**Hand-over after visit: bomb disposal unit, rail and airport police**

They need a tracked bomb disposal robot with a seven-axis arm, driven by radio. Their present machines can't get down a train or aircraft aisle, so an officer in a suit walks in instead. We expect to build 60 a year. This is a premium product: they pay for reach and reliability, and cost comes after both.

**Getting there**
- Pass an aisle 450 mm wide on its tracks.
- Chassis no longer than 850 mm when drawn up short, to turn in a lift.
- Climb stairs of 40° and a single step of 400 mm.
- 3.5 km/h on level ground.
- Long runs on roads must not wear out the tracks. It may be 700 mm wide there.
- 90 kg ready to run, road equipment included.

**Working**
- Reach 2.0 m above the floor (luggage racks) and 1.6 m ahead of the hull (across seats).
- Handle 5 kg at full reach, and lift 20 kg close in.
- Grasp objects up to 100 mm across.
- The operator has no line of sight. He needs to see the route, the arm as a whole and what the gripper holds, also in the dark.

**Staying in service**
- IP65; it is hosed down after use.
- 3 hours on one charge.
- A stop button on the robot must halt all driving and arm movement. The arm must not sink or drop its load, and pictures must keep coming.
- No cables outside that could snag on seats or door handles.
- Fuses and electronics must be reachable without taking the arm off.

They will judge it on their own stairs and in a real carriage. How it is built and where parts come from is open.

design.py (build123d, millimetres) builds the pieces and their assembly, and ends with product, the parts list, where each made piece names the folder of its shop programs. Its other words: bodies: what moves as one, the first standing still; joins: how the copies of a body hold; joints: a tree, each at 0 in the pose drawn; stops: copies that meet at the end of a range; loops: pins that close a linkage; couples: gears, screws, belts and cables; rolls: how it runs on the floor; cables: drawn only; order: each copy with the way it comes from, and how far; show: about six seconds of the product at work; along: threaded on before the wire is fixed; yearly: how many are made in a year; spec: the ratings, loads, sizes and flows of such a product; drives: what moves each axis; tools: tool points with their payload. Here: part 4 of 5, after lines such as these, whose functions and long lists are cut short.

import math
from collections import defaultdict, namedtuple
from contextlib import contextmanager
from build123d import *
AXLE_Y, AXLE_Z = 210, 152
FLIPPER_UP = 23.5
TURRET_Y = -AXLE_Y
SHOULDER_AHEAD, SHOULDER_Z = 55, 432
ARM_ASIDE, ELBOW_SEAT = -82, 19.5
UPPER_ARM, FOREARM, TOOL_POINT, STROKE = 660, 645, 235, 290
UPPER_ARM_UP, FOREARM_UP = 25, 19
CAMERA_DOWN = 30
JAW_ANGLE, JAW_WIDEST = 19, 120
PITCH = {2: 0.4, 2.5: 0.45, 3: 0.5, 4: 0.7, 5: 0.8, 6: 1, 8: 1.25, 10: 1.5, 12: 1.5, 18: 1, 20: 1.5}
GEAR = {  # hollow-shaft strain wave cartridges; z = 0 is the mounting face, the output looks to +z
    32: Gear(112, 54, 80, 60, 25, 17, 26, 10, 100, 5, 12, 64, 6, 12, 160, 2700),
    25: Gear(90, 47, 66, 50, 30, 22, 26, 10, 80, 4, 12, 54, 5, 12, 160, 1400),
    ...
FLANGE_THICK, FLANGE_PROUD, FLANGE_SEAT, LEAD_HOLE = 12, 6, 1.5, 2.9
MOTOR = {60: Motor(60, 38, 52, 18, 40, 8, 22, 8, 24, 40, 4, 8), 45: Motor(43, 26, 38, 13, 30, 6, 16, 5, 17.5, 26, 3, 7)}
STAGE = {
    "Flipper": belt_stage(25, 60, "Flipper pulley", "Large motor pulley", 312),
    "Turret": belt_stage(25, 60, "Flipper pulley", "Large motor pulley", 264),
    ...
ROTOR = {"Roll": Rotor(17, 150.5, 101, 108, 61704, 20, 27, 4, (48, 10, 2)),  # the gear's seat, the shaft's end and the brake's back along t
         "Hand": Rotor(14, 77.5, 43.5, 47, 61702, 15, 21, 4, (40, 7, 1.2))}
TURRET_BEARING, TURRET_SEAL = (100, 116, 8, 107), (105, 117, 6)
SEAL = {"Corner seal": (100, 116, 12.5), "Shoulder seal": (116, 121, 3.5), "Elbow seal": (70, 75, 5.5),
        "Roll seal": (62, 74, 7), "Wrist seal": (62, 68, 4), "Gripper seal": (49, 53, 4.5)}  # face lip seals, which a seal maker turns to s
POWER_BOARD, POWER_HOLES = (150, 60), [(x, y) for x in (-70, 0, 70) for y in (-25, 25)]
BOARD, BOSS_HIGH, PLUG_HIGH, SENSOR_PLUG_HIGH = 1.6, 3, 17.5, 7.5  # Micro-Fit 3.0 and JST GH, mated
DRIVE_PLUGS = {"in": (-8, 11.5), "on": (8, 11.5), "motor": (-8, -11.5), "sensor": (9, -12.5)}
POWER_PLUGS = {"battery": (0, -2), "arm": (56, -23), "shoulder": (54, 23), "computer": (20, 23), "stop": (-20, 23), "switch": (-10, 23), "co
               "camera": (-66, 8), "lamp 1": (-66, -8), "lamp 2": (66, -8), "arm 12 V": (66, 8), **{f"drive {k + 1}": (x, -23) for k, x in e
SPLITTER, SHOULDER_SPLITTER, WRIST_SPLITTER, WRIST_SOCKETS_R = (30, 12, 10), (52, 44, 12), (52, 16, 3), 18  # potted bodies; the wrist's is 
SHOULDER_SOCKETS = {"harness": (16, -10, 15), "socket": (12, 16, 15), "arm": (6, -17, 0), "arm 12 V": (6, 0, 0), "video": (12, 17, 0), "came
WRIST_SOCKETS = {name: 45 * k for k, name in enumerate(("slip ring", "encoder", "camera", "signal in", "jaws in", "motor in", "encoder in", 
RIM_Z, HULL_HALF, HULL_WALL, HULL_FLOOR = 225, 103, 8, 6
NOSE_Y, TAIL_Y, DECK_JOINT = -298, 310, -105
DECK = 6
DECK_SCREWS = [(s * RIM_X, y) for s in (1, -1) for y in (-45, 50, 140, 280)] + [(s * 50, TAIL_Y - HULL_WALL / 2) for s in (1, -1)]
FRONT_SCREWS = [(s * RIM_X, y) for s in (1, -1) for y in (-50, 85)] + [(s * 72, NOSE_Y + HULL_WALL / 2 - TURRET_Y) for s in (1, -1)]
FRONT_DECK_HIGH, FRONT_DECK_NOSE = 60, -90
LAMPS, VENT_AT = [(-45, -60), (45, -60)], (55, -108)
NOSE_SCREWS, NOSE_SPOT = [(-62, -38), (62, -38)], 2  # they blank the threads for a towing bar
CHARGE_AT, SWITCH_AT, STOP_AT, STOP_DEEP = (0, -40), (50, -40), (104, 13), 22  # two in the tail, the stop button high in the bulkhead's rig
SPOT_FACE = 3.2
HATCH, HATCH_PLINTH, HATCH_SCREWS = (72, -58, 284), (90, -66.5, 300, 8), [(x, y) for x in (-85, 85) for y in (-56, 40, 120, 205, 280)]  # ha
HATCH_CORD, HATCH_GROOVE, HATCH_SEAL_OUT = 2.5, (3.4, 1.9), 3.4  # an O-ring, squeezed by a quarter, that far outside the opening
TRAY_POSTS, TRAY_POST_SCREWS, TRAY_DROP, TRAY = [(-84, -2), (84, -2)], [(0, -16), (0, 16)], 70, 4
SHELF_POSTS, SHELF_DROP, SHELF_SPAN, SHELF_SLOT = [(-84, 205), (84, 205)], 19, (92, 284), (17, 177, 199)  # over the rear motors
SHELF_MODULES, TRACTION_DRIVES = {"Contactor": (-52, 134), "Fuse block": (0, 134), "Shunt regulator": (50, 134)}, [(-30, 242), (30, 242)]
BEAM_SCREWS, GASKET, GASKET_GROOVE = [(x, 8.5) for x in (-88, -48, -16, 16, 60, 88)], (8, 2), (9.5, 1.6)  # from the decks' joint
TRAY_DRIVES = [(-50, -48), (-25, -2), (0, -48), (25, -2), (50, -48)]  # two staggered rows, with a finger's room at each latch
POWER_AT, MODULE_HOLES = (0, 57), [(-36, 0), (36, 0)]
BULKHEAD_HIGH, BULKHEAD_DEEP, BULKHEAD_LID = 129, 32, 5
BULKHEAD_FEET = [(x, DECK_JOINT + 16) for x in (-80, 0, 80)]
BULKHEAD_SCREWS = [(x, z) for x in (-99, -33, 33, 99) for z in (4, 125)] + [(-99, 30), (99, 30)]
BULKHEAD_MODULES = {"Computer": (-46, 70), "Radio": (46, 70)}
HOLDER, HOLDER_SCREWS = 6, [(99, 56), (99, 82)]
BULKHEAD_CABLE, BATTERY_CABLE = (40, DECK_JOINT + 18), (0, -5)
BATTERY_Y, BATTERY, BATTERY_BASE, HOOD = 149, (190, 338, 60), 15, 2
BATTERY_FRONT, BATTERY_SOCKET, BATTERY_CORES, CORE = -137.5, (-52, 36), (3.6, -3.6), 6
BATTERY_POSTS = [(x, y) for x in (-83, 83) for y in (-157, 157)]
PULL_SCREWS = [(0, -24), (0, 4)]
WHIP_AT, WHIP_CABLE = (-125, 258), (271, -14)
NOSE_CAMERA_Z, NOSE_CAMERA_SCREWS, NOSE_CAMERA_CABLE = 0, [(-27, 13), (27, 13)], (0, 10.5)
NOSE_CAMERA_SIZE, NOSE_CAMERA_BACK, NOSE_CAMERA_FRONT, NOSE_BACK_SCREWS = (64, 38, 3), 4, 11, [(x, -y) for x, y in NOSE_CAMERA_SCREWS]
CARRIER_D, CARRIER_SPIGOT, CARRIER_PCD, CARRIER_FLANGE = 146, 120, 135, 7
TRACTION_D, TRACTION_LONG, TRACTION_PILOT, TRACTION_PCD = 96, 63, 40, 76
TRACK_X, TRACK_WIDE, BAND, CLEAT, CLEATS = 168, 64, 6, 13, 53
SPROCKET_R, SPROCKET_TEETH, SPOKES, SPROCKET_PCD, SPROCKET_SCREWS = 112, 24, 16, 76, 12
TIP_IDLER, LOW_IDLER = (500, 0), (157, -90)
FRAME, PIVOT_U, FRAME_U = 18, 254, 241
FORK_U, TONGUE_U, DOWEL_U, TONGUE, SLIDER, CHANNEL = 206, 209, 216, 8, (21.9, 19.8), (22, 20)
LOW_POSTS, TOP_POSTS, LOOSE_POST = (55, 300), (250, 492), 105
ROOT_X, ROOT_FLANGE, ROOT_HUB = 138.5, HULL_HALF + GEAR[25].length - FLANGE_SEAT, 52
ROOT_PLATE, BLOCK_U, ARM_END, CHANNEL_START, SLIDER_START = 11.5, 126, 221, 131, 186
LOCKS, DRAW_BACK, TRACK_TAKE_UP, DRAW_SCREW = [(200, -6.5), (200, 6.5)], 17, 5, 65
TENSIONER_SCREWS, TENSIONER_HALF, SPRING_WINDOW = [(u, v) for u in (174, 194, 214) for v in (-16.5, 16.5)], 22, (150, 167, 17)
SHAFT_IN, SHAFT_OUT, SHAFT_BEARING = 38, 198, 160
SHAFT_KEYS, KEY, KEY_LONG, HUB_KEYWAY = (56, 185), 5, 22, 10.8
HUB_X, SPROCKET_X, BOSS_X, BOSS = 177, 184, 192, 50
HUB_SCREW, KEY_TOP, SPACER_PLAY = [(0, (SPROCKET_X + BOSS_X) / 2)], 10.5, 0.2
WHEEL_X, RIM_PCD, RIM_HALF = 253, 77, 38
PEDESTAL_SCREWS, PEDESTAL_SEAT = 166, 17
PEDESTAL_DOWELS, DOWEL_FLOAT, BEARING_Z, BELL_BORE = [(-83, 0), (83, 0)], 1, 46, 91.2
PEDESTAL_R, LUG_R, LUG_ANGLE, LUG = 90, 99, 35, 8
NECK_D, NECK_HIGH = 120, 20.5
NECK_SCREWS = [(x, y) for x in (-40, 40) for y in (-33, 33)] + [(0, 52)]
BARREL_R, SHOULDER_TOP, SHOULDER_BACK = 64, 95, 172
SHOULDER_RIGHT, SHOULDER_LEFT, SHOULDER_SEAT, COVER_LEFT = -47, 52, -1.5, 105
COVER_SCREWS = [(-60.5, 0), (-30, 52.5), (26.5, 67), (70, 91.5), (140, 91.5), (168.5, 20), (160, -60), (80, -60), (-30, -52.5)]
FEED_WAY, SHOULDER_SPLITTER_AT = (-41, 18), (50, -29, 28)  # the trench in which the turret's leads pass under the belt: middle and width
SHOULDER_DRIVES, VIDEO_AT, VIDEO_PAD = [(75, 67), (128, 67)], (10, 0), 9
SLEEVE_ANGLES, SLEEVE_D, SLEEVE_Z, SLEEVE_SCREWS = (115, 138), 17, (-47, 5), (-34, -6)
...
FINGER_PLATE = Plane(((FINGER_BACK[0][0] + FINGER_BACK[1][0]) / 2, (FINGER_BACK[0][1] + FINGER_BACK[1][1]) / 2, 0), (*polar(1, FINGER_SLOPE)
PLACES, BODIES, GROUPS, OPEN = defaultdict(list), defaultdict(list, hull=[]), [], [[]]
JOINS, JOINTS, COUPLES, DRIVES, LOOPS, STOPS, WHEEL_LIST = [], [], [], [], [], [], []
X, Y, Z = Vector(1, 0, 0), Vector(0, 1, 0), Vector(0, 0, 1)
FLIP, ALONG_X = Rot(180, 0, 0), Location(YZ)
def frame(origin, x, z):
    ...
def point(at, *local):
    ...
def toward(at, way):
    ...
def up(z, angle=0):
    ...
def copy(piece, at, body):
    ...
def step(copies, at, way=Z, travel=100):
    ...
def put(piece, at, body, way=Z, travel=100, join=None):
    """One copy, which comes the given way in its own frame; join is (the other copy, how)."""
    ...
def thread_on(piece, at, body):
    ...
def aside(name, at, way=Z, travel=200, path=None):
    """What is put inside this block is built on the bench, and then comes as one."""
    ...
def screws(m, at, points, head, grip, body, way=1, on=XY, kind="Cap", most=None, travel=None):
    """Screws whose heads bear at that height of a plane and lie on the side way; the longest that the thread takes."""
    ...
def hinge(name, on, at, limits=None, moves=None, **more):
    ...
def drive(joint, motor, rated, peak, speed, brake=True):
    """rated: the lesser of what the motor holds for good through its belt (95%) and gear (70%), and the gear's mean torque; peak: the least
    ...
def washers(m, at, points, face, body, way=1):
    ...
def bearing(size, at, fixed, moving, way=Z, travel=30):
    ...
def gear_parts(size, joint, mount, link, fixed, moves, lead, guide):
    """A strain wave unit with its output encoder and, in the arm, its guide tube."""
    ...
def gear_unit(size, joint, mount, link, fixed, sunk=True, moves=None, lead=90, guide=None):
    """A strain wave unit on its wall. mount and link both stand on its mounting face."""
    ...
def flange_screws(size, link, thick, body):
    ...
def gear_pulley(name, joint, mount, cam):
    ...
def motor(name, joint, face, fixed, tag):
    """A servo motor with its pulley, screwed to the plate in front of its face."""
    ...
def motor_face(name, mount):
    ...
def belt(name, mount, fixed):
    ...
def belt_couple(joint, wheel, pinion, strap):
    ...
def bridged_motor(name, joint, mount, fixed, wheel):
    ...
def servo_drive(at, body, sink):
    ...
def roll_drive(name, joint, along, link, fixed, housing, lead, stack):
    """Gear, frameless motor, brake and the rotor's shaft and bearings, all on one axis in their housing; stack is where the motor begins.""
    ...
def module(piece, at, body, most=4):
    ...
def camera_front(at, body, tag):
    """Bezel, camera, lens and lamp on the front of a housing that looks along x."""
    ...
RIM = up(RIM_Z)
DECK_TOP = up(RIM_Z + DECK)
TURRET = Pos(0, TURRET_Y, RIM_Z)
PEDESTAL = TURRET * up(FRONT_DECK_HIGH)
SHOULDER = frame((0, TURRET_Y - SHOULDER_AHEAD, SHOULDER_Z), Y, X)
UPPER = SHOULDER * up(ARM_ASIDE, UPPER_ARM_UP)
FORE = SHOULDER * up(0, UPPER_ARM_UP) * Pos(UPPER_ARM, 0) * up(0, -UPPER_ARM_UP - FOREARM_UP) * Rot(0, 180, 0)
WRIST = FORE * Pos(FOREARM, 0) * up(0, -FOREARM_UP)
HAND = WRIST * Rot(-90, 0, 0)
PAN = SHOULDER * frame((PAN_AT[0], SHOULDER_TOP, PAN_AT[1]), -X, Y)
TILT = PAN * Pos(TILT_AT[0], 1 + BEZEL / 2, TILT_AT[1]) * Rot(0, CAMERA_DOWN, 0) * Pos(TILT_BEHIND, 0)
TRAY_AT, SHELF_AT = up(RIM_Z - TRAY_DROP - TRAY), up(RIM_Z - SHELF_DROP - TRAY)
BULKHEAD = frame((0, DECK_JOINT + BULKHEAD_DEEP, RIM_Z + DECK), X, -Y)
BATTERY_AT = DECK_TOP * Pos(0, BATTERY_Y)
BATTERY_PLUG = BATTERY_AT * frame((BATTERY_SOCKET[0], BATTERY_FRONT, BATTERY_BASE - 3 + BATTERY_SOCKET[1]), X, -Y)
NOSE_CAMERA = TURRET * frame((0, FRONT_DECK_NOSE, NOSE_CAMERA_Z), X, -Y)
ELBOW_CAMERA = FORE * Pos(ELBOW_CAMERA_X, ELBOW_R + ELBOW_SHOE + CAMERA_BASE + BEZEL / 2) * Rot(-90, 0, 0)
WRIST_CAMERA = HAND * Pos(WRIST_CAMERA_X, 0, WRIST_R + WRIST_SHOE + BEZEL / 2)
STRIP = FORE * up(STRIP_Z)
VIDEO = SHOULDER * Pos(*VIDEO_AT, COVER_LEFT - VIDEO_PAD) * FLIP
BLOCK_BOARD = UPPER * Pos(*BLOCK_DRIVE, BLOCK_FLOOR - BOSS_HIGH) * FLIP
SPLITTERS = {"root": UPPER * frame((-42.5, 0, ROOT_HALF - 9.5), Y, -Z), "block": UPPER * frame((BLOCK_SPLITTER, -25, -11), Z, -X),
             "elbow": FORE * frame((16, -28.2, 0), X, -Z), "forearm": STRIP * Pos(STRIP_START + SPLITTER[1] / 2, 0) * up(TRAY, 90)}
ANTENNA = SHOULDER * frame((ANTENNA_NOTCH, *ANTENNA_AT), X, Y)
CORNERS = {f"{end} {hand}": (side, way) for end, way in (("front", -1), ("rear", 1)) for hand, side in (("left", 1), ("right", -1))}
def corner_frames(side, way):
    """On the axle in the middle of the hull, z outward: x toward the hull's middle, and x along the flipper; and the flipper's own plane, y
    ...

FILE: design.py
# ---------------------------------------------------------------- chassis
def build_corner(name, side, way):
    fixed, root, _ = corner_frames(side, way)
    joint, sprocket, mount = name + " flipper", name + " sprocket", fixed * up(HULL_HALF)
    with aside(name + " carrier", mount, Z, 60):
        lead = -90 * side * way
        carrier = put("Corner carrier", mount * up(0, lead - 90), "hull")
        *_, cam = gear_unit(25, joint, mount, root * up(HULL_HALF), "hull", lead=lead)
        wheel = gear_pulley("Flipper", joint, mount, cam)
    screws(5, mount, circle_of(CARRIER_PCD, 6), CARRIER_FLANGE, CARRIER_FLANGE, "hull", most=9)
    # The belt is hung on the large pulley first. It goes over the small one with the motor pushed in, whose screws are then tightened through the hull's side.
    face, strap = motor_face("Flipper", mount), belt("Flipper", mount, "hull")
    plate = face * Pos(-STAGE["Flipper"].centres, 0)
    with aside(name + " bracket", plate, path=[Z * -2, Y * 160 * -side * way]):
        put("Drive bracket", plate, "hull")
        traction = step([copy("Traction gearmotor", plate, "hull"), copy("Traction output", root * up(HULL_HALF - 37), sprocket)], plate, -Z)
        screws(4, plate, circle_of(TRACTION_PCD, 4, 45), 4, 4, "hull")
        parts = motor("Flipper", joint, face, "hull", name)
    screws(4, mount, LEG_POINTS, CARRIER_FLANGE, CARRIER_FLANGE + GEAR[25].wall - 1.5, "hull", most=7)
    belt_couple(joint, wheel, parts[-1], strap)
    screws(6, face, motor_points(60), HULL_HALF - abs(face.position.X), 0, "hull", kind="Set", most=6)
    put("Corner seal", mount * up(ROOT_X - HULL_HALF - SEAL["Corner seal"][2]), "hull", Z, 30, (carrier, "press"))
    hinge(joint, "hull", mount, sorted(side * way * (limit - FLIPPER_UP) for limit in (-90, 90)))
    hinge(sprocket, "hull", frame(point(fixed, 0, 0, TRACK_X), Y, X))
    drive(joint, parts, 140, 229, 20)
    drive(sprocket, traction, 30, 45, 555)  # 4 km/h on the level; a slope of 45 degrees asks 26 Nm of each lower track


def build_idler(name, at, flipper, frame_copy):
    outer, _ = bearing(6001, at * up(1), flipper, name)
    JOINS.append([outer, frame_copy, "press"])
    put("Idler axle", at, name, -Z, 50)
    outer, _ = bearing(6001, at * FLIP * up(1), flipper, name)
    JOINS.append([outer, frame_copy, "press"])
    for turned in (at, at * FLIP):
        disc_copy = put("Idler disc", turned, name, Z, 30)
        screws(6, turned, ORIGIN, 27, 6, name, kind="Button")
    return disc_copy


def build_flipper(name, side, way):
    _, root, plane = corner_frames(side, way)
    flipper, sprocket, link, middle = name + " flipper", name + " sprocket", root * up(HULL_HALF), root * up(TRACK_X)
    with aside(name + " root", root, Z, 130):
        body = put("Flipper root", root * up(ROOT_X), flipper)
        with aside(name + " shaft", root, -Z, 80):
            shaft = put("Drive shaft", root, sprocket)
            JOINS.append([bearing(6203, root * up(SHAFT_BEARING), flipper, sprocket, Z, 50)[1], shaft, "press"])
            for z, r in zip(SHAFT_KEYS, (7, 8.5)):
                put("Parallel key", root * Pos(r - 3, 0, z), sprocket, X, 10, (shaft, "press"))
        put("Bearing spacer", root * up(ROOT_FLANGE + FLANGE_SEAT), flipper, -Z, 130, (body, "glue"))
    flange_screws(25, link, 12, flipper)
    put("Tension spring", middle * Pos(CHANNEL_START, 0) * ALONG_X, flipper, Y, 30)
    with aside(name + " frame", middle, X, 80):
        bone = put("Flipper frame", plane, flipper)
        slider, half = put("Slider", middle, flipper, -X, 70), SLIDER[1] / 2
        put("Dowel 6x18", middle * Pos(DOWEL_U, 0, -9), flipper, Z, 30, (slider, "press"))
        put("Pivot cap", middle * Pos(PIVOT_U, 0, half), flipper)
        screws(8, middle, [(PIVOT_U, 0)], half + 6, 26, flipper, kind="Countersunk", most=14)
        put("Lock nut M8", middle * Pos(PIVOT_U, 0, -half) * FLIP, flipper, Z, 20)
        for run, rail, posts in ((LOW_RUN, "Low rail", LOW_POSTS), (TOP_RUN, "Top rail", TOP_POSTS)):
            at = plane * Location(run)
            step([copy("Rail post", at * Pos(s, 0), flipper) for s in posts], at, Z, 30)
            put(rail, at, flipper, Z, 30)
            screws(4, at, [(s, 0) for s in posts], 12, 12, flipper)
        put("Rail post", at * Pos(LOOSE_POST, 0), flipper, -Z, 20)
        screws(4, at, [(LOOSE_POST, 0)], 12, 12, flipper)
        put("Lock nut M4", at * Pos(LOOSE_POST, 0) * FLIP, flipper, Z, 12)
        idlers = {f"{name} {which} idler": plane * Pos(*centre) for which, centre in (("tip", TIP_IDLER), ("low", LOW_IDLER))}
        discs = {idler: build_idler(idler, at, flipper, bone) for idler, at in idlers.items()}
    put("Tensioner cover", cover := middle * up(CHANNEL[1] - half), flipper)
    screws(3, cover, TENSIONER_SCREWS, 3, 3, flipper, kind="Button")
    put(f"Hexagon screw M5x{DRAW_SCREW}", middle * Pos(BLOCK_U, 0) * ALONG_X * FLIP, flipper, Z, DRAW_SCREW + 4)  # backed off while the spring tensions the track
    washers(5, middle, LOCKS, -18, flipper, -1)
    screws(5, middle, LOCKS, -19, 9, flipper, -1)
    put("Sprocket hub", root, sprocket, Z, 40, (shaft, "press"))
    screws(5, root, HUB_SCREW, KEY_TOP + 12, 12, sprocket, on=YZ, kind="Set", most=0.01, travel=24)
    wheel = put("Sprocket", root * up(SPROCKET_X), sprocket, Z, 40)
    screws(4, root, circle_of(SPROCKET_PCD, SPROCKET_SCREWS, 15), SPROCKET_X + 4, 4, sprocket, most=7)
    cords, track = thread_on("Track cords", plane, flipper), thread_on("Track", plane, flipper)
    JOINS.append([track, cords, "overmould"])
    for idler, at in idlers.items():
        hinge(idler, flipper, at)
        COUPLES.append({"follows": idler, "drive": sprocket, "between": [discs[idler], wheel], "belt": track})


def build_wheel(name, side, way):
    _, root, _ = corner_frames(side, way)
    body, middle = name + " sprocket", root * up(WHEEL_X)
    with aside(name + " wheel", root, Z, 60):
        put("Wheel hub", root * up(BOSS_X + 8), body)
        put("Rim half", middle * FLIP, body, -Z)
        tyre = put("Tyre", frame(middle.position, Y, X), body, Z * side, 120)
        put("Rim half", middle, body)
        screws(5, middle, circle_of(RIM_PCD, 4, 45), 4, 8, body, most=9)
    put("Washer M8", root * up(BOSS_X + 30), body)
    screws(8, root, ORIGIN, BOSS_X + 31.6, BOSS_X + 31.6 - SHAFT_OUT, body, most=12)
    WHEEL_LIST.append([body, tyre])


def build_deck():
    with aside("deck", RIM, Z, 120):
        deck = put("Deck plate", RIM, "hull")
        with aside("bulkhead", RIM, Z, 40):
            put("Bulkhead", BULKHEAD, "hull")
            for piece, at in BULKHEAD_MODULES.items():
                module(piece, BULKHEAD * Pos(*at, BULKHEAD_DEEP - 3) * FLIP, "hull", 5)
            put("Stop button", BULKHEAD * ALONG_X * Pos(*STOP_AT, -HULL_HALF) * FLIP, "hull", Z, 30)
            put("Bulkhead lid", BULKHEAD, "hull", -Z)
            screws(3, BULKHEAD, BULKHEAD_SCREWS, -3, 3, "hull", -1)
        screws(4, RIM, BULKHEAD_FEET, 0, DECK, "hull", -1, most=8)
        put("Deck grommet", RIM * Pos(*BULKHEAD_CABLE) * FLIP, "hull", Z, 20, (deck, "press"))
        joint = RIM * Pos(0, DECK_JOINT)
        with aside("deck beam", RIM, -Z, 20):
            beam = put("Deck beam", joint, "hull")
            put("Deck gasket", joint * up(-GASKET_GROOVE[1]), "hull", Z, 10, (beam, "glue"))
        screws(3, joint, BEAM_SCREWS, -BEAM_HIGH, BEAM_HIGH, "hull", -1, most=DECK)
        for piece, posts, drop in (("Tray post", TRAY_POSTS, TRAY_DROP), ("Shelf post", SHELF_POSTS, SHELF_DROP)):
            step([copy(piece, RIM * Pos(*at, -drop), "hull") for at in posts], RIM, -Z, 20)
        screws(4, RIM, TRAY_SCREWS + SHELF_SCREWS, DECK, DECK, "hull", kind="Countersunk")
        with aside("shelf", RIM, -Z, 90):
            put("Shelf", SHELF_AT, "hull")
            for piece, at in (*SHELF_MODULES.items(), *(("Traction drive", at) for at in TRACTION_DRIVES)):
                module(piece, SHELF_AT * Pos(*at) * up(TRAY, 90), "hull", 5)
        screws(4, SHELF_AT, SHELF_SCREWS, 0, TRAY, "hull", -1)
        with aside("tray", RIM, -Z, 90):
            tray = put("Tray", TRAY_AT, "hull")
            for at in TRAY_DRIVES:
                servo_drive(TRAY_AT * Pos(*at, TRAY + BOSS_HIGH), "hull", tray)
            board = TRAY_AT * Pos(*POWER_AT, TRAY + BOSS_HIGH)
            put("Power board", board, "hull")
            screws(2.5, board, POWER_HOLES, BOARD, BOARD, "hull")
        screws(4, TRAY_AT, TRAY_SCREWS, 0, TRAY, "hull", -1)
    screws(4, RIM, DECK_SCREWS, DECK, DECK, "hull", kind="Button")
    put("Whip antenna", DECK_TOP * Pos(*WHIP_AT), "hull", Z, 20)
    put("Thin nut M8", RIM * Pos(*WHIP_AT) * FLIP, "hull", Z, 8)


def build_battery():
    """The hatch is shut last, when the leads of corners, lamps, turret and nose camera have been plugged in through it."""
    with aside("battery base", RIM, Z, 40):
        base = put("Battery base", BATTERY_AT, "hull")
        put("Hatch seal", DECK_TOP * up(HATCH_GROOVE[1] / 2), "hull", -Z, 10, (base, "glue"))
        step([copy("Battery post", BATTERY_AT * Pos(x, y) * up(BATTERY_BASE, math.degrees(math.atan2(y / abs(y), x / abs(x))) - 45), "hull") for x, y in BATTERY_POSTS], RIM, Z, 20)
        screws(5, BATTERY_AT, BATTERY_POSTS, HATCH_PLINTH[3], BATTERY_BASE - HATCH_PLINTH[3], "hull", -1)
    screws(4, DECK_TOP, HATCH_SCREWS, 4, 4, "hull", most=DECK)
    put("Cable bush", DECK_TOP * Pos(*BATTERY_CABLE, BATTERY_BASE), "hull", Z, 30, (base, "press"))
    pack = put("Battery pack", BATTERY_AT * up(BATTERY_BASE - 3), "hull")
    put("Battery plug", BATTERY_PLUG, "hull", Z, 12, (pack, "press"))  # it latches in the pack's socket
    top = BATTERY_BASE + BATTERY[2]
    with aside("hood", RIM, Z, 80):
        put("Battery hood", BATTERY_AT * up(BATTERY_BASE), "hull")
        put("Battery pull", BATTERY_AT * up(top), "hull")
        screws(3, BATTERY_AT, PULL_SCREWS, top - HOOD, HOOD, "hull", -1, kind="Button", most=6)
    screws(5, BATTERY_AT, BATTERY_POSTS, top, HOOD, "hull", kind="Button")


# ---------------------------------------------------------------- arm
def build_turret():
    mount, link = PEDESTAL * up(PEDESTAL_SEAT, 90), PEDESTAL * up(PEDESTAL_SEAT)
    with aside("turret", RIM, path=[Y * -7, Z * 160]):
        deck = put("Front deck", TURRET, "hull")
        for at in PEDESTAL_DOWELS:
            put("Dowel 5x12", PEDESTAL * Pos(*at, -7), "hull", Z, 20, (deck, "press"))
        pedestal = put("Pedestal", PEDESTAL, "hull")
        screws(5, PEDESTAL, circle_of(PEDESTAL_SCREWS, 4, 45), 8, 8, "hull", most=9, travel=40)
        put("Pedestal lug", lug := PEDESTAL * up(0, LUG_ANGLE) * Pos(LUG_R, 0), "hull", Z, 20)
        screws(5, lug, ORIGIN, LUG, LUG, "hull", kind="Button", most=8)
        race = PEDESTAL * up(BEARING_Z)
        outer, inner = step([copy("Turret bearing outer ring", race, "hull"), copy("Turret bearing inner ring", race, "turret")], race, Z, 30)
        JOINS.append([outer, pedestal, "glue"])
        put("Turret seal", race * up(TURRET_BEARING[2] + 1), "hull", Z, 20, (pedestal, "press"))
        with aside("neck", RIM, Z, 80):
            *_, cam = gear_parts(25, "turret", mount, link, "hull", "turret", 180, "Turret")
            neck_at = link * up(GEAR[25].length - FLANGE_SEAT)
            neck = put("Turret neck", neck_at, "turret", Z, 20)
            flange_screws(25, link, 8, "turret")
            housing = put("Shoulder housing", SHOULDER, "turret", Y, 20)
            screws(5, neck_at, NECK_SCREWS, 7.5, NECK_HIGH - 7.5, "turret", -1, most=7)
            JOINS.append([inner, put("Turret bell", PEDESTAL, "turret", -Z, 80, (neck, "press")), "glue"])
        screws(4, link, ring_points(25), -6, 6, "hull", -1)
        hinge("turret", "hull", mount, (-205, 205))
        drive("turret", bridged_motor("Turret", "turret", mount, "hull", gear_pulley("Turret", "turret", mount, cam)), 140, 229, 20)
    screws(4, TURRET, FRONT_SCREWS, DECK, DECK, "hull", kind="Button")
    with aside("nose camera", NOSE_CAMERA, Z, 30):
        case = put("Nose camera housing", NOSE_CAMERA, "hull")
        camera = put("Nose camera", NOSE_CAMERA * up(NOSE_CAMERA_FRONT), "hull", -Z, 30, (case, "glue"))
        put("Nose lens", NOSE_CAMERA * up(NOSE_CAMERA_FRONT + 8), "hull", Z, 20, (camera, "glue"))
        back = put("Nose camera back", NOSE_CAMERA, "hull", -Z, 10)
        screws(3, NOSE_CAMERA, NOSE_BACK_SCREWS, NOSE_CAMERA_BACK + 6, 6, "hull", most=NOSE_CAMERA_BACK)
        put("Camera grommet", NOSE_CAMERA * Pos(*NOSE_CAMERA_CABLE, NOSE_CAMERA_BACK), "hull", -Z, 20, (back, "press"))
    screws(3, NOSE_CAMERA, NOSE_CAMERA_SCREWS, NOSE_CAMERA_BACK + 6, NOSE_CAMERA_BACK + 6, "hull")
    return housing


def build_shoulder(housing):
    mount = SHOULDER * up(SHOULDER_SEAT) * FLIP
    link = SHOULDER * up(SHOULDER_SEAT, UPPER_ARM_UP) * FLIP
    ring = put("Shoulder ring", SHOULDER * up(SHOULDER_RIGHT) * FLIP, "turret", Z, 20, (housing, "press"))
    put("Shoulder seal", SHOULDER * up(SHOULDER_RIGHT - 3.5) * FLIP, "turret", Z, 20, (ring, "press"))
    *_, cam = gear_unit(32, "shoulder", mount, link, "turret", lead=-90, guide="Shoulder")
    hinge("shoulder", "turret", mount, (UPPER_ARM_UP - 220, UPPER_ARM_UP))
    drive("shoulder", bridged_motor("Shoulder", "shoulder", mount, "turret", gear_pulley("Shoulder", "shoulder", mount, cam)), 255, 400, 15)
    for at in SHOULDER_DRIVES:
        servo_drive(SHOULDER * Pos(*at, SHOULDER_SEAT + GEAR[32].wall + BOSS_HIGH), "turret", housing)
    put("Shoulder splitter", SHOULDER * Pos(*SHOULDER_SPLITTER_AT), "turret", Z, 40, (housing, "glue"))
    put("Port cover", SHOULDER * Location(PORT), "turret", Z, 20)
    screws(3, SHOULDER, PORT_SCREWS, 4, 4, "turret", on=PORT, kind="Button", most=4)
    for flat in SLEEVE_SEATS:
        put("Accessory sleeve", SHOULDER * Location(flat), "turret", Z, 20)
        screws(3, SHOULDER, [(z, 0) for z in SLEEVE_SCREWS], 2.5, 2.5, "turret", on=flat)
    root = put("Arm root", UPPER, "shoulder", -Z, 30)
    flange_screws(32, link, 6, "shoulder")
    put("Splitter", SPLITTERS["root"], "shoulder", Z, 60, (root, "glue"))


def build_telescope():
    along = UPPER * ALONG_X
    with aside("telescope", UPPER, X, 80):
        mount = put("Spindle mount", UPPER, "shoulder")
        gearmotor = step([copy("Spindle gearmotor", along * up(SPINDLE_FACE), "shoulder"), copy("Spindle coupling", along * up(SPINDLE_FACE), "telescope screw")], along, -Z, 110)
        screws(3, along, circle_of(SPINDLE_PCD, 4, 45), SPINDLE_FACE + 6, 6, "shoulder")
        screw, nut = step([copy("Ball screw", along * up(SPINDLE_FACE + COUPLING), "telescope screw"), copy("Ball nut", along * up(NUT_X), "telescope")], along, Z, 30)
        put("Dowel 3x16", along * Pos(-8, 0, SPINDLE_FACE + CROSS_PIN) * ALONG_X, "telescope screw", Z, 35, (gearmotor[1], "press"))
        put("Push tube", along, "telescope", Z, 320)
        with aside("screw guard", along, Z, 430):
            guard = put("Screw guard", along, "shoulder", join=(mount, "glue"))
            put("Guard nose", along * up(GUARD_END), "shoulder", Z, 20, (guard, "press"))
        head = put("Head plug", UPPER, "telescope", X, 40)  # the harness's coil is slid onto the guard before it
        put("Dowel 5x36", along * Pos(-18, 0, PUSH_PIN) * ALONG_X, "telescope", Z, 45, (head, "press"))
        inner = put("Inner tube", UPPER, "telescope", X, 470)
        # Both tubes are gauged after plating. The shims under opposite pads are picked alike within 0.05, to leave 0.05 to 0.15 of play across.
        for flat, points in TAIL_PADS:
            outside = UPPER * Location(flat)
            step([copy("Pad shim", outside * Pos(*at), "telescope") for at in points], outside, Z, 10)
            pads = step([copy("Slide pad", outside * Pos(*at, PAD_SHIM[2]), "telescope") for at in points], outside, Z, 10)
            JOINS.extend([name, inner, "press"] for name in pads)
        with aside("outer tube", UPPER, X, 500):
            outer = put("Outer tube", UPPER, "shoulder")
            for flat, points in MOUTH_PADS:
                inside = UPPER * Location(flat) * up(-TUBE_WALL) * FLIP
                shims = [copy("Pad shim", inside * Pos(*at), "shoulder") for at in points]
                pads = [copy("Slide pad", inside * Pos(*at, PAD_SHIM[2]), "shoulder") for at in points]
                OPEN[-1].extend({"put": names, "path": [toward(inside, Z * 8), toward(inside, X * 40)]} for names in (shims, pads))
                JOINS.extend([name, outer, "press"] for name in pads)
        for on, side, flat, points in OUTER_SCREWS:
            screws(4, UPPER, points, flat, TUBE_WALL, "shoulder", side, on, "Countersunk", 7)
        for flat in EDGE_SEATS:
            put("Edge strip", UPPER * Location(flat), "shoulder", Z, 10)
            screws(2.5, UPPER, EDGE_SCREWS, EDGE_STRIP[3], EDGE_STRIP[3], "shoulder", on=flat, kind="Button", most=TUBE_WALL - 0.5)  # they end short of the bore, where the pads slide
        put("Tube wiper", along * up(OUTER_END), "shoulder", Z, 50, (outer, "glue"))
    screws(5, along, MOUNT_SCREWS, OUTER_START - 3, 5, "shoulder")
    put("Arm root lid", UPPER * up(-ROOT_HALF), "shoulder", -Z, 20)
    screws(3, UPPER, ROOT_LID_SCREWS, -ROOT_HALF - 4, 4, "shoulder", -1)
    JOINTS.append({"name": "telescope", "type": "slide", "on": "shoulder", "moves": "telescope", "at": point(UPPER, MOUTH_PADS_X[0], 0, 0), "axis": toward(UPPER, X), "range": [0, STROKE]})
    hinge("telescope screw", "shoulder", along * up(SPINDLE_FACE))
    COUPLES.append({"follows": "telescope screw", "drive": "telescope", "ratio": -360 / 4, "between": [screw, nut], "unit": True})
    STOPS.extend([{"joint": "telescope", "at": 0, "between": [inner, mount]}, {"joint": "telescope", "at": STROKE, "between": [nut, screw]}])
    drive("telescope", gearmotor, 900, 1200, 30)


def build_forearm():
    """From the elbow housing to the fingertips; it is built on the bench."""
    mount, along = FORE * up(ELBOW_SEAT), FORE * ALONG_X
    link = UPPER * Pos(UPPER_ARM, 0, -ARM_ASIDE - ELBOW_SEAT) * FLIP
    housing = put("Elbow housing", FORE, "elbow")
    ring, cup, cam = gear_unit(20, "elbow", mount, link, "elbow", moves="telescope", guide="Elbow")
    put("Elbow seal", FORE * up(ELBOW_RIGHT - 1.5), "elbow", Z, 20, (ring, "glue"))
    hinge("elbow", "telescope", mount * FLIP, (UPPER_ARM_UP + FOREARM_UP - 290, UPPER_ARM_UP + FOREARM_UP))
    # The motor holds 84 Nm; the gear bears 64 as the mean of a cycle and 120 again and again. A level forearm with 5 kg lies between the two; 20 kg are lifted with the forearm hanging.
    drive("elbow", bridged_motor("Elbow", "elbow", mount, "elbow", gear_pulley("Elbow", "elbow", mount, cam)), 64, 120, 30)
    put("Splitter", SPLITTERS["elbow"], "elbow", Z, 50, (housing, "glue"))
    put("Elbow cover", FORE * up(ELBOW_LEFT), "elbow", -Z, 30)
    screws(2.5, FORE, ELBOW_COVER_SCREWS, ELBOW_LEFT - 2, 2, "elbow", -1)
    put("Socket", FORE * Pos(*ELBOW_SOCKET, ELBOW_LEFT - 19) * FLIP, "elbow", Z, 20)

    roll, back = along * up(ROLL_SEAT), ROLL_SEAT - GEAR[17].wall
    with aside("roll drive", along, Z, 70):
        nose = put("Roll nose", along, "elbow")
        _, shaft, brake, roll_motor = roll_drive("Roll", "forearm roll", along, roll, "elbow", nose, -90, back - 18)
        put("Roll encoder head", along * up(ROTOR["Roll"].brake - BOARD), "elbow", -Z, 20, (brake, "glue"))
        put("Roll encoder ring", along * up(ROTOR["Roll"].start + 1.5), "forearm roll input", -Z, 20, (shaft, "glue"))
        put("Roll seal", along * up(COLLAR_X - SEAL["Roll seal"][2]), "elbow", Z, 20, (nose, "glue"))
    screws(4, along, ROLL_SCREWS, ELBOW_END + 5, 5, "elbow")
    screws(3, along, ROLL_SIDE_SCREWS, ELBOW_END + 6, 6, "elbow")
    hinge("forearm roll", "elbow", roll, (-180, 180))
    drive("forearm roll", roll_motor, 33, 70, 60)
    base = ELBOW_CAMERA * up(-BEZEL / 2)
    shoe = put("Elbow camera shoe", base * up(-CAMERA_BASE), "elbow", Z, 20)
    put("Elbow camera base", base, "elbow", Z, 20)
    put("Elbow grommet", base * Pos(*ELBOW_CAMERA_CABLE), "elbow", Z, 25, (shoe, "press"))
    for side in (1, -1):
        screws(3, base, CAMERA_BASE_SCREWS, side * BEZEL / 2, 0, "elbow", side, FRONT, "Set", 5)
    put("Elbow camera housing", ELBOW_CAMERA, "elbow", Z, 20)
    screws(4, ELBOW_CAMERA, ELBOW_CAMERA_SCREWS, -10, 18 + ELBOW_SHOE, "elbow", most=7, travel=70)
    camera_front(ELBOW_CAMERA, "elbow", "elbow camera")

    body = "forearm roll"
    put("Roll collar", along, body, Z, 20)
    flange_screws(17, roll, 6, body)
    put("Forearm tube", FORE, body, X, 40)
    with aside("forearm nose", FORE, X, 250):
        put("Forearm nose", FORE, body)
        strip = put("Board strip", STRIP, body, Z, 60)
        screws(3, STRIP, STRIP_SCREWS, TRAY, TRAY, body)
        for at in STRIP_DRIVES:
            servo_drive(STRIP * Pos(*at, TRAY + BOSS_HIGH), body, strip)
        put("Splitter", SPLITTERS["forearm"], body, Z, 20, (strip, "glue"))
    for side in (1, -1):
        screws(4, FORE, FORE_SCREWS, side * FORE_TUBE[0] / 2, TUBE_WALL, body, side, FRONT, "Countersunk")
    build_wrist(body)
    return link

def build_wrist(fixed):
    cheek = FORE * up(CHEEK_Z)
    mount, link, along = cheek * Pos(FOREARM, 0) * up(0, 180), WRIST * up(CHEEK_Z), WRIST * ALONG_X
    with aside("cheek", FORE, -Z, 80):
        plate = put("Cheek", cheek, fixed)
        put("Cheek grommet", cheek * Pos(*CHEEK_CABLE), fixed, Z, 10, (plate, "press"))
        ring, _, cam = gear_unit(17, "wrist", mount, link, fixed, lead=0, guide="Wrist")
        put("Wrist seal", mount, fixed, Z, 40, (ring, "glue"))
        wheel = gear_pulley("Wrist", "wrist", mount, cam)
        parts = motor("Wrist", "wrist", cheek * Pos(WRIST_MOTOR_X, 0) * FLIP, fixed, "wrist")
        belt_couple("wrist", wheel, parts[-1], belt("Wrist", mount, fixed))
    screws(4, cheek, CHEEK_SCREWS, 4 - CHEEK_THICK, CHEEK_THICK - 4, fixed, -1)
    put("Cheek cover", cheek * up(-CHEEK_THICK), fixed, -Z, 30)
    screws(2, FORE, CHEEK_COVER_SCREWS, CHEEK_OUT + 3, CHEEK_Z - CHEEK_THICK - CHEEK_OUT - 3, fixed, -1)
    put("Nose lid", FORE * up(FORE_TUBE[1] / 2), fixed, Z, 20)
    screws(2.5, FORE, NOSE_LID_SCREWS, FORE_TUBE[1] / 2 + 3, 3, fixed)
    hinge("wrist", fixed, mount, (FOREARM_UP - 120, FOREARM_UP + 95))
    drive("wrist", parts, 50, 70, 60)
    housing = put("Wrist housing", WRIST, "wrist", Z, 40)
    flange_screws(17, link, 4, "wrist")
    put("Wrist splitter", WRIST * up(WRIST_FLOOR), "wrist", Z, 30, (housing, "glue"))
    screws(3, WRIST, [WRIST_SIDE_SCREW], -WRIST_HALF, 0, "wrist", -1, kind="Set", most=5)
    put("Wrist lid", WRIST * up(WRIST_HALF), "wrist", Z, 20)
    screws(2.5, WRIST, WRIST_LID_SCREWS, WRIST_HALF + 2, 2, "wrist", kind="Button")

    roll, back, turned = along * up(HAND_SEAT), HAND_SEAT - GEAR[14].wall, HAND * ALONG_X * up(HAND_SEAT)
    with aside("hand drive", along, Z, 80):
        front = put("Wrist front", along, "wrist")
        ring, shaft, _, hand_motor = roll_drive("Hand", "gripper roll", along, turned, "wrist", front, 90, back - 13)
        put("Hand encoder ring", along * up(ROTOR["Hand"].start), "gripper roll input", -Z, 20, (shaft, "glue"))
        with aside("slip ring", along, -Z, 30):
            holder = put("Slip ring holder", along * up(HOLDER_X), "wrist")
            put("Hand encoder head", along * up(HOLDER_X + 4), "wrist", Z, 20, (holder, "glue"))
            put("Slip ring", along * up(HOLDER_X + 4 - SLIP_RING[1]), "wrist", -Z, 30, (holder, "glue"))
        JOINS.append([holder, front, "glue"])
    screws(2.5, along, WRIST_FRONT_SCREWS, WRIST_END + WRIST_PLATE - 2.7, WRIST_PLATE - 2.7, "wrist")
    hinge("gripper roll", "wrist", roll)
    drive("gripper roll", hand_motor, 7.7, 19, 90)  # what the short cup bears; the payload hangs on this axis
    shoe = put("Wrist camera shoe", WRIST_CAMERA * up(-BEZEL / 2), "wrist", Z, 20)
    put("Camera grommet", WRIST_CAMERA * Pos(*WRIST_CAMERA_CABLE, -BEZEL / 2), "wrist", Z, 20, (shoe, "press"))
    put("Wrist camera housing", WRIST_CAMERA, "wrist", Z, 20)
    screws(3, WRIST_CAMERA, WRIST_CAMERA_SCREWS, -12, 10 + WRIST_SHOE, "wrist", most=7, travel=45)
    camera_front(WRIST_CAMERA, "wrist", "wrist camera")
    put("Gripper seal", along * up(HAND_X - SEAL["Gripper seal"][2]), "wrist", Z, 20, (ring, "glue"))
    build_gripper(turned)


def nut_x(angle):
    return CRANK_PIVOT[0] + CRANK * math.sin(math.radians(angle - CRANK_MID))


def jaw_angle(opening):
    return math.degrees(math.asin((opening / 2 + FINGER_IN - CRANK_PIVOT[1]) / LINK))


JAWS_SHUT, JAWS_OPEN = (round(nut_x(jaw_angle(opening)) - nut_x(JAW_ANGLE), 3) for opening in (0, JAW_WIDEST))


def build_gripper(link):
    hand, along = "gripper roll", HAND * ALONG_X
    put("Gripper neck", along, hand, Z, 20)
    flange_screws(14, link, 5, hand)
    palm = put("Gripper body", HAND, hand, X, 20)
    screws(3, along, PALM_SCREWS, SLOT_X, SLOT_X - PALM_X, hand, most=5)
    with aside("jaw screw", along, Z, 50):
        screw = put("Jaw screw", along * up(0, -90), "jaw screw")
        nut = put("Jaw nut", HAND * Pos(nut_x(JAW_ANGLE), 0), "jaws", -X, 45)
    pads = []
    for side, half in (("left", HAND), ("right", HAND * FLIP)):
        crank, guide, finger = side + " crank", side + " guide link", side + " finger"
        crank_at, guide_at = (half * Pos(*pivot) * up(0, JAW_ANGLE) for pivot in (CRANK_PIVOT, GUIDE_PIVOT))
        knuckle = half * Pos(*polar(LINK, JAW_ANGLE, CRANK_PIVOT))
        with aside(crank, half, Y, 40):
            put("Dowel 4x18", crank_at * Pos(*CRANK_TIP, -9), crank, Z, 20, (put("Crank link", crank_at, crank), "press"))
        put("Guide link", guide_at, guide, Y, 40)
        with aside(finger, half, X, 40):
            jaw = put("Finger", knuckle, finger)
            pads.append(put("Jaw pad", knuckle * frame((44, JAW_PAD - FINGER_IN, 0), X, -Y), finger, Z, 10, (jaw, "glue")))
            put("Finger plate", knuckle * Location(FINGER_PLATE), finger, Z, 10)
            screws(2, knuckle, FINGER_SCREWS, 1.5, 1.5, finger, on=FINGER_PLATE)
        for at in (crank_at, guide_at):
            put("Dowel 4x32", at * up(-PALM_HALF), hand, Z, 40, (palm, "press"))
        for at in (knuckle, knuckle * Pos(*GUIDE_OFFSET)):
            put("Dowel 4x24", at * up(-12), finger, Z, 30, (jaw, "press"))
        hinge(crank, hand, crank_at)
        hinge(guide, hand, guide_at)
        hinge(finger, crank, knuckle)
        LOOPS.append({"between": [finger, guide], "at": point(knuckle, *GUIDE_OFFSET, 0), "axis": toward(half, Z)})
        LOOPS.append({"between": ["jaws", crank], "type": "slot", "at": point(crank_at, *CRANK_TIP, 0), "axis": toward(half, Z), "along": toward(half, Y)})
    face = along * Pos(0, JAW_MOTOR_Z, PALM_END)
    with aside("jaw drive", along, Z, 50):
        nose = put("Gripper nose", along, hand)
        put("Jaw bush", along * up(PALM_END + THRUST[1]), hand, Z, 10, (nose, "press"))
        step([copy("Thrust cage", along * up(PALM_END + 1), hand), copy("Thrust washer", along * up(PALM_END), "jaw screw")], along, -Z, 10)
        gearmotor = step([copy("Jaw gearmotor", face, hand), copy("Jaw motor shaft", face * up(0, 90 + 180 / JAW_TEETH), "jaw motor")], face, -Z, 30)
        screws(2, face, [(-7.2, 0), (7.2, 0)], 4, 4, hand)
    wheel = put("Jaw gear", along * up(PALM_END + 8.5, -90), "jaw screw", Z, 20, (screw, "glue"))
    pinion = put("Jaw gear", face * up(8.5, 90 + 180 / JAW_TEETH), "jaw motor", Z, 20, (gearmotor[1], "glue"))
    put("Gear cover", along * up(PALM_END + 8), hand, Z, 20)
    screws(3, along, JAW_NOSE_SCREWS, PALM_END + 16, 16, hand, kind="Button")
    eye = along * Pos(0, PALM_HALF + 14, PALM_X + 21)
    with aside("hand camera", HAND, Z, 20):
        case = put("Hand camera housing", HAND, hand)
        camera = put("Hand camera", eye, hand, -Z, 12, (case, "glue"))
        put("Lens hood", eye * up(3), hand, Z, 30, (case, "glue"))
        put("Hand lens", eye * up(10), hand, Z, 20, (camera, "glue"))
    screws(2.5, HAND, HAND_CAMERA_SCREWS, PALM_HALF + 20, 20, hand)
    JOINTS.append({"name": "jaws", "type": "slide", "on": hand, "moves": "jaws", "at": point(HAND, nut_x(JAW_ANGLE), 0, 0), "axis": toward(HAND, X), "range": [JAWS_SHUT, JAWS_OPEN]})
    hinge("jaw screw", hand, along * up(PALM_END))
    hinge("jaw motor", hand, face)
    COUPLES.append({"follows": "jaw screw", "drive": "jaws", "ratio": -360 / PITCH[6], "between": [screw, nut]})
    COUPLES.append({"follows": "jaw motor", "drive": "jaw screw", "ratio": -1, "between": [pinion, wheel]})
    STOPS.append({"joint": "jaws", "at": JAWS_SHUT, "between": pads})
    # A full grip is closed with 1.3 Nm and takes 0.5 to 0.75 Nm to release, so the first two turns of opening have the full torque too.
    # The jaws are zeroed on their rubber pads, and stop by their count short of the screw's collar.
    drive("jaws", gearmotor, 2200, 2500, 3.5, False)  # at the nut; the jaws then grip with 270 and 300 N


def build_elbow():
    with aside("forearm", UPPER, X, 60):
        link = build_forearm()
        with aside("elbow block", UPPER, -Z, 30):
            block = put("Elbow block", UPPER, "telescope")
            servo_drive(BLOCK_BOARD, "telescope", block)
            put("Splitter", SPLITTERS["block"], "telescope", -X, 45, (block, "glue"))
            screws(3, UPPER, BLOCK_SCREWS, BLOCK_HALF, 0, "telescope", kind="Set", most=5)
            put("Mouth plate", UPPER * ALONG_X * up(BLOCK_START - 3), "telescope", -Z, 20)
            screws(2.5, UPPER, WIPER_SCREWS, BLOCK_START - 3, 3, "telescope", -1, YZ)
        flange_screws(20, link, 6, "telescope")
        put("Elbow block lid", UPPER * up(3 - BLOCK_HALF), "telescope", -Z, 20)
        screws(2.5, UPPER, BLOCK_LID_SCREWS, -BLOCK_HALF, 3, "telescope", -1, kind="Button")
    # Each set screw presses with 6 kN at 9 Nm, which keeps the tube on both flanks of the vee up to 130 Nm.
    screws(8, UPPER, BLOCK_CLAMPS, TUBE_WALL + 0.3 - INNER_TUBE[1] / 2 - 12, 12, "telescope", -1, kind="Set", most=0.01)


def build_shoulder_camera():
    put("Pan foot", PAN, "turret", Z, 20)
    screws(4, PAN, PAN_FOOT_SCREWS, 8, 8, "turret", most=7, travel=30)
    pan_face, tilt_face = PAN * up(PAN_TOP - 5), PAN * Location(FRONT) * Pos(*TILT_AT, 6) * FLIP * up(0, -90)
    with aside("pan base", PAN, Z, 40):
        base = put("Pan base", PAN, "turret")
        pan = step([copy("Pan servo", pan_face, "turret"), copy("Pan shaft", pan_face, "camera pan")], PAN, -Z, 50)
        screws(2.5, pan_face, circle_of(SERVO_PCD, 3), 2.3, 2.3, "turret")
        put("Servo seal", PAN * up(PAN_TOP - SERVO_SEAL[2]), "turret", Z, 20, (base, "press"))
    screws(3, PAN, PAN_SCREWS, PAN_TOP - 4, PAN_TOP - 18, "turret", most=6)
    with aside("camera post", PAN, Z, 30):
        post = put("Camera post", PAN, "camera pan")
        tilt = step([copy("Tilt servo", tilt_face, "camera pan"), copy("Tilt shaft", tilt_face, "camera tilt")], tilt_face, -Z, 40)
        screws(2.5, tilt_face, circle_of(SERVO_PCD, 3), 2.3, 2.3, "camera pan")
        put("Servo seal", tilt_face * up(5 - SERVO_SEAL[2]), "camera pan", Z, 20, (post, "press"))
        put("Post lid", PAN * Location(FRONT) * up(28), "camera pan", Z, 20)
        screws(2.5, PAN, POST_SCREWS, 31, 3, "camera pan", on=FRONT, kind="Button")
        screws(2.5, PAN, POST_FRONT_SCREWS, POST_FRONT - 1.5, 0, "camera pan", on=YZ, kind="Button")
        put("Shoulder camera housing", TILT, "camera tilt", Y, 20)
        nut_at = TILT * frame((-TILT_BEHIND, 3.5 - BEZEL / 2, 0), X, Y)
        OPEN[-1].append({"put": [copy("Thin nut M10", nut_at, "camera tilt")], "path": [toward(nut_at, Z * 12), toward(nut_at, X * 50)]})
        camera_front(TILT, "camera tilt", "shoulder camera")
    screws(4, PAN, [(0, 52)], -SERVO_SHAFT / 2 - 12, 12, "camera pan", -1, FRONT, "Set", 0.01)
    hinge("camera pan", "turret", pan_face, (-170, 170))
    hinge("camera tilt", "camera pan", tilt_face, (-CAMERA_DOWN - 20, 3))
    drive("camera pan", pan, 1, 3, 90, False)
    drive("camera tilt", tilt, 1, 3, 90, False)


def build():
    tub = put("Hull tub", RIM, "hull")
    put("Lead grommet", RIM * ALONG_X * Pos(*WHIP_CABLE, -HULL_HALF) * FLIP, "hull", Z, 10, (tub, "press"))
    for at in LAMPS:
        put("Headlamp", RIM * Location(FRONT) * Pos(*at, -NOSE_Y - SPOT_FACE), "hull", Z, 20)
    screws(5, RIM, NOSE_SCREWS, -NOSE_Y - NOSE_SPOT, 0, "hull", on=FRONT, kind="Button", most=8)
    for piece, at in (("Charging socket", CHARGE_AT), ("Main switch", SWITCH_AT)):
        put(piece, RIM * Location(FRONT) * Pos(*at, SPOT_FACE - TAIL_Y) * FLIP, "hull", Z, 50)
    put("Vent", RIM * ALONG_X * Pos(*VENT_AT, HULL_HALF), "hull", Z, 20)
    for name, corner in CORNERS.items():
        build_corner(name, *corner)
    build_deck()
    housing = build_turret()
    build_battery()
    for name, corner in CORNERS.items():
        build_flipper(name, *corner)
    build_shoulder(housing)
    build_telescope()
    build_elbow()
    build_shoulder_camera()
    with aside("shoulder cover", SHOULDER, Z, 70):
        put("Shoulder cover", SHOULDER * up(SHOULDER_LEFT), "turret")
        module("Video transmitter", VIDEO, "turret", 3)
        put("Socket", SHOULDER * ALONG_X * Pos(*SOCKET_AT, 33) * FLIP, "turret", Z, 20)
        step([copy("Antenna mast", ANTENNA, "turret"), copy("Antenna radome", ANTENNA, "turret")], ANTENNA, X, 20)
    screws(3, SHOULDER, COVER_SCREWS, SHOULDER_LEFT + 5, 5, "turret", kind="Button")
    for turned in (Location(), Rot(0, 180, 0)):
        holder = BULKHEAD * up(-BULKHEAD_LID - HOLDER / 2) * turned
        step([copy("Tool holder", holder, "hull")], BULKHEAD, -Z, 20)
    screws(4, BULKHEAD, HOLDER_SCREWS + [(-x, y) for x, y in HOLDER_SCREWS], -BULKHEAD_LID - HOLDER, BULKHEAD_LID + HOLDER, "hull", -1, kind="Button")
    for name, corner in CORNERS.items():
        build_wheel(name, *corner)


build()


# ================================================================ wiring
# Rails
#   26 V battery    lithium-ion 40 Ah, 125 A fuse in the pack; 10 mm2 cores to contactor and fuse block; charged in place through the tail's socket, 10 A fuse
#   26 V traction   through the 120 A contactor, 50 A fuse and 6 mm2 a side (32 A rated, 48 A peak); the shunt regulator holds it under 32 V
#   26 V drives     40 A fuse and 4 mm2 to the power board, through its relay; seven 8 A fuses and 1 mm2: five tray drives, shoulder, arm. Braking current returns by a diode
#   26 V logic      4 A fuse and main switch: the 12 V converter and, behind a 2 A fuse, the logic of every drive and the stop circuit
#   12 V            converter on the power board, 5 A: computer and radio 1.3 A (2 A fuse); video, cameras and camera servos 1.7 A (2 A fuse);
#                   lamps 0.7 A and sockets 1 A, each fused and switched by the computer
#   5 V and 3.3 V   on each servo drive, from the logic rail, 0.5 A: its controller, CAN and encoders
# The stop button breaks the stop line. Contactor and relay drop, and in every drive the line itself blocks the bridge and lets the spring-applied brake close.
# Logic, video and radio stay live, so no count is lost; at switching off, the drives store the turret's turn and the strokes of telescope and jaws, which brake or screw then hold.
# A servo drive gives 8 A and a traction drive 25 A a motor; each is set to the peak listed for its joint, and the computer keeps each fused branch under 8 A.
# Drives; a motor's cable holds its three phases, its brake and its encoder, and each output encoder has a lead of its own
#   traction motors, 4          two traction drives on the shelf, one a side
#   flippers, 4, and turret     five servo drives on the tray
#   shoulder and telescope      two servo drives in the shoulder housing
#   elbow                       one servo drive in the elbow block; its leads pass through the elbow
#   forearm roll, gripper roll, jaws, wrist   four servo drives in the forearm; the jaw motor and the hand camera are behind the slip ring
#   camera pan and tilt         servos with their own electronics, on 12 V and CAN from the shoulder's splitter
# Each of the five cameras has its own video line to the switch and transmitter in the shoulder's cover, which feeds the video antenna. The radio has the whip.
# The arm's harness holds the drives' bus (26 V, ground, logic, stop, CAN), 12 V, lamps, sockets and a micro-coax for each camera beyond; its cores have PTFE insulation.
# It runs through a guide tube on the axis of every joint. In the telescope it is a retractile coil round the screw's guard, which stretches to less than twice its length.
# Each camera's cable brings the lamp line to the camera's back, where the LED ring's own lead plugs in.
# Service loops: the battery's cores let the hatch be lifted 200 and laid aside; the three leads from the elbow roll out in the forearm's tube as its nose is drawn out by 250.
# Leads are threaded with their crimped contacts; the plugs' housings are snapped on after.
# Each bundle of cores is drawn as one cable, from the top of its mated plug and without its ties
CABLES = []
RED, ORANGE, SIGNAL = "#b3261e rubber", "#d2691e rubber", "#8a8d91 rubber"


def run_on(body, at, *corners):
    return [(body, Vector(point(at, *corner))) for corner in corners]


def cable(d, *ways, finish="black rubber"):
    """A cable along straight runs, with a bend of three diameters' radius at each corner."""
    stops = [stop for run in ways for stop in run]
    runs = [(b[1] - a[1]).normalized() for a, b in zip(stops, stops[1:])]
    through = [(*stops[0], runs[0])]
    for (body, corner), before, after in zip(stops[1:], runs, runs[1:]):
        leg = 3.1 * d * math.tan(math.radians(before.get_angle(after)) / 2)
        through += [(body, corner - before * leg, before), (body, corner + after * leg, after)] if leg > 0.01 else [(body, corner, after)]
    through.append((*stops[-1], runs[-1]))
    CABLES.append({"d": d, "finish": finish, "through": [[body, [round(v, 2) for v in at], [round(v, 4) for v in heading]] for body, at, heading in through]})


def plug(body, board, name, rise, places=DRIVE_PLUGS):
    """From a plug on a board straight up to a height over the board."""
    return run_on(body, board, (*places[name], BOARD + (SENSOR_PLUG_HIGH if name == "sensor" else PLUG_HIGH)), (*places[name], rise))


def socket(body, face, at, rise):
    """From a socket on a splitter's face straight up to a height over that face."""
    return run_on(body, face, (*at, 1), (*at, rise))


def shoulder_socket(name, level):
    face = SHOULDER_SPLITTER_AT[2] + SHOULDER_SPLITTER[2]
    return socket("turret", SHOULDER * Pos(*SHOULDER_SPLITTER_AT[:2], face), SHOULDER_SOCKETS[name][1:], level - face)


def wrist_socket(name):
    """Up to just under the wrist's lid."""
    face = WRIST_FLOOR + WRIST_SPLITTER[2]
    return socket("wrist", WRIST * up(face), polar(WRIST_SOCKETS_R, WRIST_SOCKETS[name]), WRIST_HALF - 2 - face)


def into_splitter(body, name, rise):
    return socket(body, SPLITTERS[name] * up(SPLITTER[2]), (0, 0), rise)[::-1]


def shoulder_board(k):
    return SHOULDER * Pos(*SHOULDER_DRIVES[k], SHOULDER_SEAT + GEAR[32].wall + BOSS_HIGH)


def wire_hull():
    power = TRAY_AT * Pos(*POWER_AT, TRAY + BOSS_HIGH)
    drives = [TRAY_AT * Pos(*at, TRAY + BOSS_HIGH) for at in TRAY_DRIVES]
    floor, (contactor_x, row), slot_y = power.position.Z, SHELF_MODULES["Contactor"], sum(SHELF_SLOT[1:]) / 2
    contactor, fuses, fuses_back, traction = row - 28, row - 31, row + 31, TRACTION_DRIVES[0][1] - 31  # the modules' faces

    def hull(*corners):
        return run_on("hull", Location(), *corners)

    def tap(board, name, level):
        return plug("hull", board, name, level - floor)

    def supply(name, level):
        return plug("hull", power, name, level - floor, POWER_PLUGS)

    y, z = BATTERY_CABLE[1], BATTERY_PLUG.position.Z
    for x, loop, finish in zip(BATTERY_CORES, ([(50, -50), (50, 30), (19, 70), (19, fuses)], [(contactor_x, -50), (contactor_x, contactor)]), ("black rubber", RED)):
        cable(CORE, hull((BATTERY_SOCKET[0] + 15, y, z + x), (x, y, z + x), (x, y, 215), (x, -50, 215), *[(*corner, 215) for corner in loop]), finish=finish)
        cable(4, hull((x, fuses, 216), (x, POWER_AT[1] + POWER_PLUGS["battery"][1], 216), (x, POWER_AT[1] + POWER_PLUGS["battery"][1], floor + BOARD + PLUG_HIGH)), finish=finish)
    for y in (row - 8, row + 8):
        cable(CORE, hull((contactor_x + 18, y, 222), (-25, y, 222)), finish=RED)
    for side in (1, -1):
        cable(7, hull((side * 21, fuses_back, 220), (side * 21, traction, 220)), finish=RED)
    cable(5, hull((25, row, 218), (SHELF_MODULES["Shunt regulator"][0] - 20, row, 218)), finish=RED)
    x, z = CHARGE_AT[0], RIM_Z + CHARGE_AT[1]
    cable(4, hull((x, fuses_back, 218), (x, slot_y, 218), (x, slot_y, 191), (x, 250, 191), (x, 266, z), (x, TAIL_Y - SPOT_FACE - 24, z)), finish=RED)
    x, z = SWITCH_AT[0], RIM_Z + SWITCH_AT[1]
    cable(3, supply("switch", 187), hull((4, 100, 187), (4, 244, 187), (x, 264, z), (x, TAIL_Y - SPOT_FACE - 30, z)), finish=RED)
    cable(2, supply("contactor", 214), hull((-40, contactor, 214)), finish=RED)
    cable(3, supply("traction", 211), hull((-29.5, 94, 211), (-29.5, 180, 211), (-29.5, traction, 216)), finish=SIGNAL)
    cable(3, hull((-4, traction + 30, 220), (4, traction + 30, 220)), finish=SIGNAL)
    for k, (x, z) in enumerate(LAMPS):
        cable(2, supply(f"lamp {k + 1}", 208), hull((x, -268, 208), (x, -268, RIM_Z + z), (x, NOSE_Y + SPOT_FACE + 14, RIM_Z + z)), finish=SIGNAL)
    z = RIM_Z + NOSE_CAMERA_CABLE[1]
    cable(2, supply("camera", 205), hull((-40, -240, 205), (0, -278, 211), (0, -278, z), (0, TURRET_Y + FRONT_DECK_NOSE - NOSE_CAMERA_FRONT + 6, z)), finish=SIGNAL)
    for k, board in enumerate(drives):
        cable(3, supply(f"drive {k + 1}", 187), tap(board, "in", 187)[::-1], finish=RED)
    for (side, end), board in zip(((-1, -1), (-1, 1), (1, 1), (1, -1)), drives[:2] + drives[3:]):
        axle, motor_y, ring = end * AXLE_Y, end * (AXLE_Y - STAGE["Flipper"].centres), AXLE_Z + GEAR[25].ring_pcd / 2
        cable(3, tap(board, "motor", 192), hull((side * 48, motor_y, 192), (side * 48, motor_y, AXLE_Z + MOTOR[60].d / 2)))
        x = side * (10 - 3 * end)
        onward = [(x, slot_y, 193), (x, -165, 193)] if end < 0 else []
        cable(5, hull((x, traction, 225), (x, slot_y, 225), *onward, (x, axle - end * 22, AXLE_Z + 23.3)))
        cable(1.5, tap(board, "sensor", 196), hull((side * 70, end * 70, 196), (side * 84, end * 100, 196), (side * 84, axle, ring), (side * (HULL_HALF + ring_top(25)), axle, ring)), finish=SIGNAL)
    motor_y, under, encoder = TURRET_Y + STAGE["Turret"].centres, RIM_Z + FRONT_DECK_HIGH + PEDESTAL_SEAT, TURRET_Y - GEAR[25].ring_pcd / 2
    cable(3, tap(drives[2], "motor", 190), hull((0, motor_y, 190), (0, motor_y, under - 101)))
    cable(1.5, tap(drives[2], "sensor", 199), hull((32, -120, 202), (32, -225, 202), (0, encoder, 215), (0, encoder, under + ring_top(25))), finish=SIGNAL)
    x, y = BULKHEAD_CABLE
    cable(3, supply("computer", 210), hull((x - 4, y - 1, 210), (x - 4, y - 1, 246), (-46, y - 4, 246), (-46, y - 4, 256)), finish=SIGNAL)
    cable(2.5, supply("stop", 207), hull((x, y + 4, 207), (x, y + 4, 247), (-88, y + 4, 247), (-88, y + 4, RIM_Z + DECK + STOP_AT[0] - 9.6)), finish=RED)
    cable(3, hull((-15, y - 4, 300), (15, y - 4, 300)), finish=SIGNAL)
    whip, (hole_y, hole_z) = WHIP_AT, WHIP_CABLE
    z = RIM_Z + hole_z
    cable(2, hull((*whip, RIM_Z + DECK - 12), (*whip, z), (whip[0], hole_y, z), (-85, hole_y, z), (-92, 248, z), (-92, -60, z), (x + 4, y - 1, z), (x + 4, y - 1, 266)))
    board, trench = shoulder_board(0), FEED_WAY[0]
    ends = {"shoulder": run_on("turret", SHOULDER, (70, -5, 66), (56, 52, 42)) + plug("turret", board, "in", 30.5)[::-1], "arm": shoulder_socket("arm", 70)[::-1], "arm 12 V": shoulder_socket("arm 12 V", 70)[::-1]}
    for (name, end), d, aside_y in zip(ends.items(), (3.5, 3.5, 3), (-4.5, 0, 4.5)):
        x, y = SHOULDER_AHEAD + aside_y, trench - aside_y
        cable(d, supply(name, 204), hull((46, -130, 204), (0, TURRET_Y + aside_y, 204), (0, TURRET_Y + aside_y, under - 20)),
              run_on("turret", SHOULDER, (x, -BARREL_R, 0), (x, y, 0), (83, y, 0), (83, y, 66 if name == "shoulder" else 70)), end, finish=ORANGE)


def wire_shoulder():
    first, second = shoulder_board(0), shoulder_board(1)

    def turret(*corners):
        return run_on("turret", SHOULDER, *corners)

    def through_shoulder(x, *corners):
        return run_on("turret", SHOULDER, (x, 0, 10)) + run_on("shoulder", SHOULDER * up(ARM_ASIDE), (x, 0, ROOT_HALF), *corners)

    def mast(name):
        return shoulder_socket(name, 63) + turret((52, 40, 63), (PAN_AT[0], 62, PAN_AT[1]))

    cable(3, plug("turret", first, "on", 30), plug("turret", second, "in", 30)[::-1], finish=ORANGE)
    cable(3, plug("turret", first, "motor", 46), turret((STAGE["Shoulder"].centres - 14, 26.5, 57.5)))
    cable(1.5, plug("turret", first, "sensor", 22), turret((*lead_point(32), 33.5), (*lead_point(32), SHOULDER_SEAT - ring_top(32))), finish=SIGNAL)
    cable(3, plug("turret", second, "motor", 38), turret((4, 30, 49.5), (4, 0, 49.5)), through_shoulder(4, (4, 0, -6)), run_on("shoulder", UPPER, (SPINDLE_FACE - 98, 0, -6)))
    cable(5, shoulder_socket("harness", 73.5), turret((-2, 0, 73.5)), through_shoulder(-2, (-2, 0, -25)), into_splitter("shoulder", "root", 33.5), finish=ORANGE)
    cable(3, shoulder_socket("video", 60), turret((30, 10, 60), (30, 10, COVER_LEFT - VIDEO_PAD - 18)), finish=SIGNAL)
    cable(2, turret((VIDEO_AT[0] + 31, -12, 85), (56, -12, 85), (76, *ANTENNA_AT), (ANTENNA_NOTCH - ANTENNA_WALL, *ANTENNA_AT)))
    cable(1.5, shoulder_socket("socket", SOCKET_AT[1]), turret((60, *SOCKET_AT), (41, *SOCKET_AT)), finish=SIGNAL)
    cable(1.5, mast("pan"), run_on("turret", PAN, (0, 0, 14), (0, 9, 17), (0, 9, 22)), finish=SIGNAL)
    post = run_on("turret", PAN, (0, 0, 25)) + run_on("camera pan", PAN, (0, 0, 55), (0, 0, 67), (0, -25.5, 67))
    cable(1.5, mast("tilt"), post, run_on("camera pan", PAN, (TILT_AT[0], -14, 90), (TILT_AT[0], -14, TILT_AT[1] - SERVO_D / 2)), finish=SIGNAL)
    cable(1.5, mast("camera"), post, run_on("camera pan", PAN, (TILT_AT[0], -25.5, TILT_AT[1]), (TILT_AT[0], -18, TILT_AT[1])), run_on("camera tilt", TILT, (-TILT_BEHIND, -16, 0), (-TILT_BEHIND, 0, 0), (-14, 0, 0)), finish=SIGNAL)
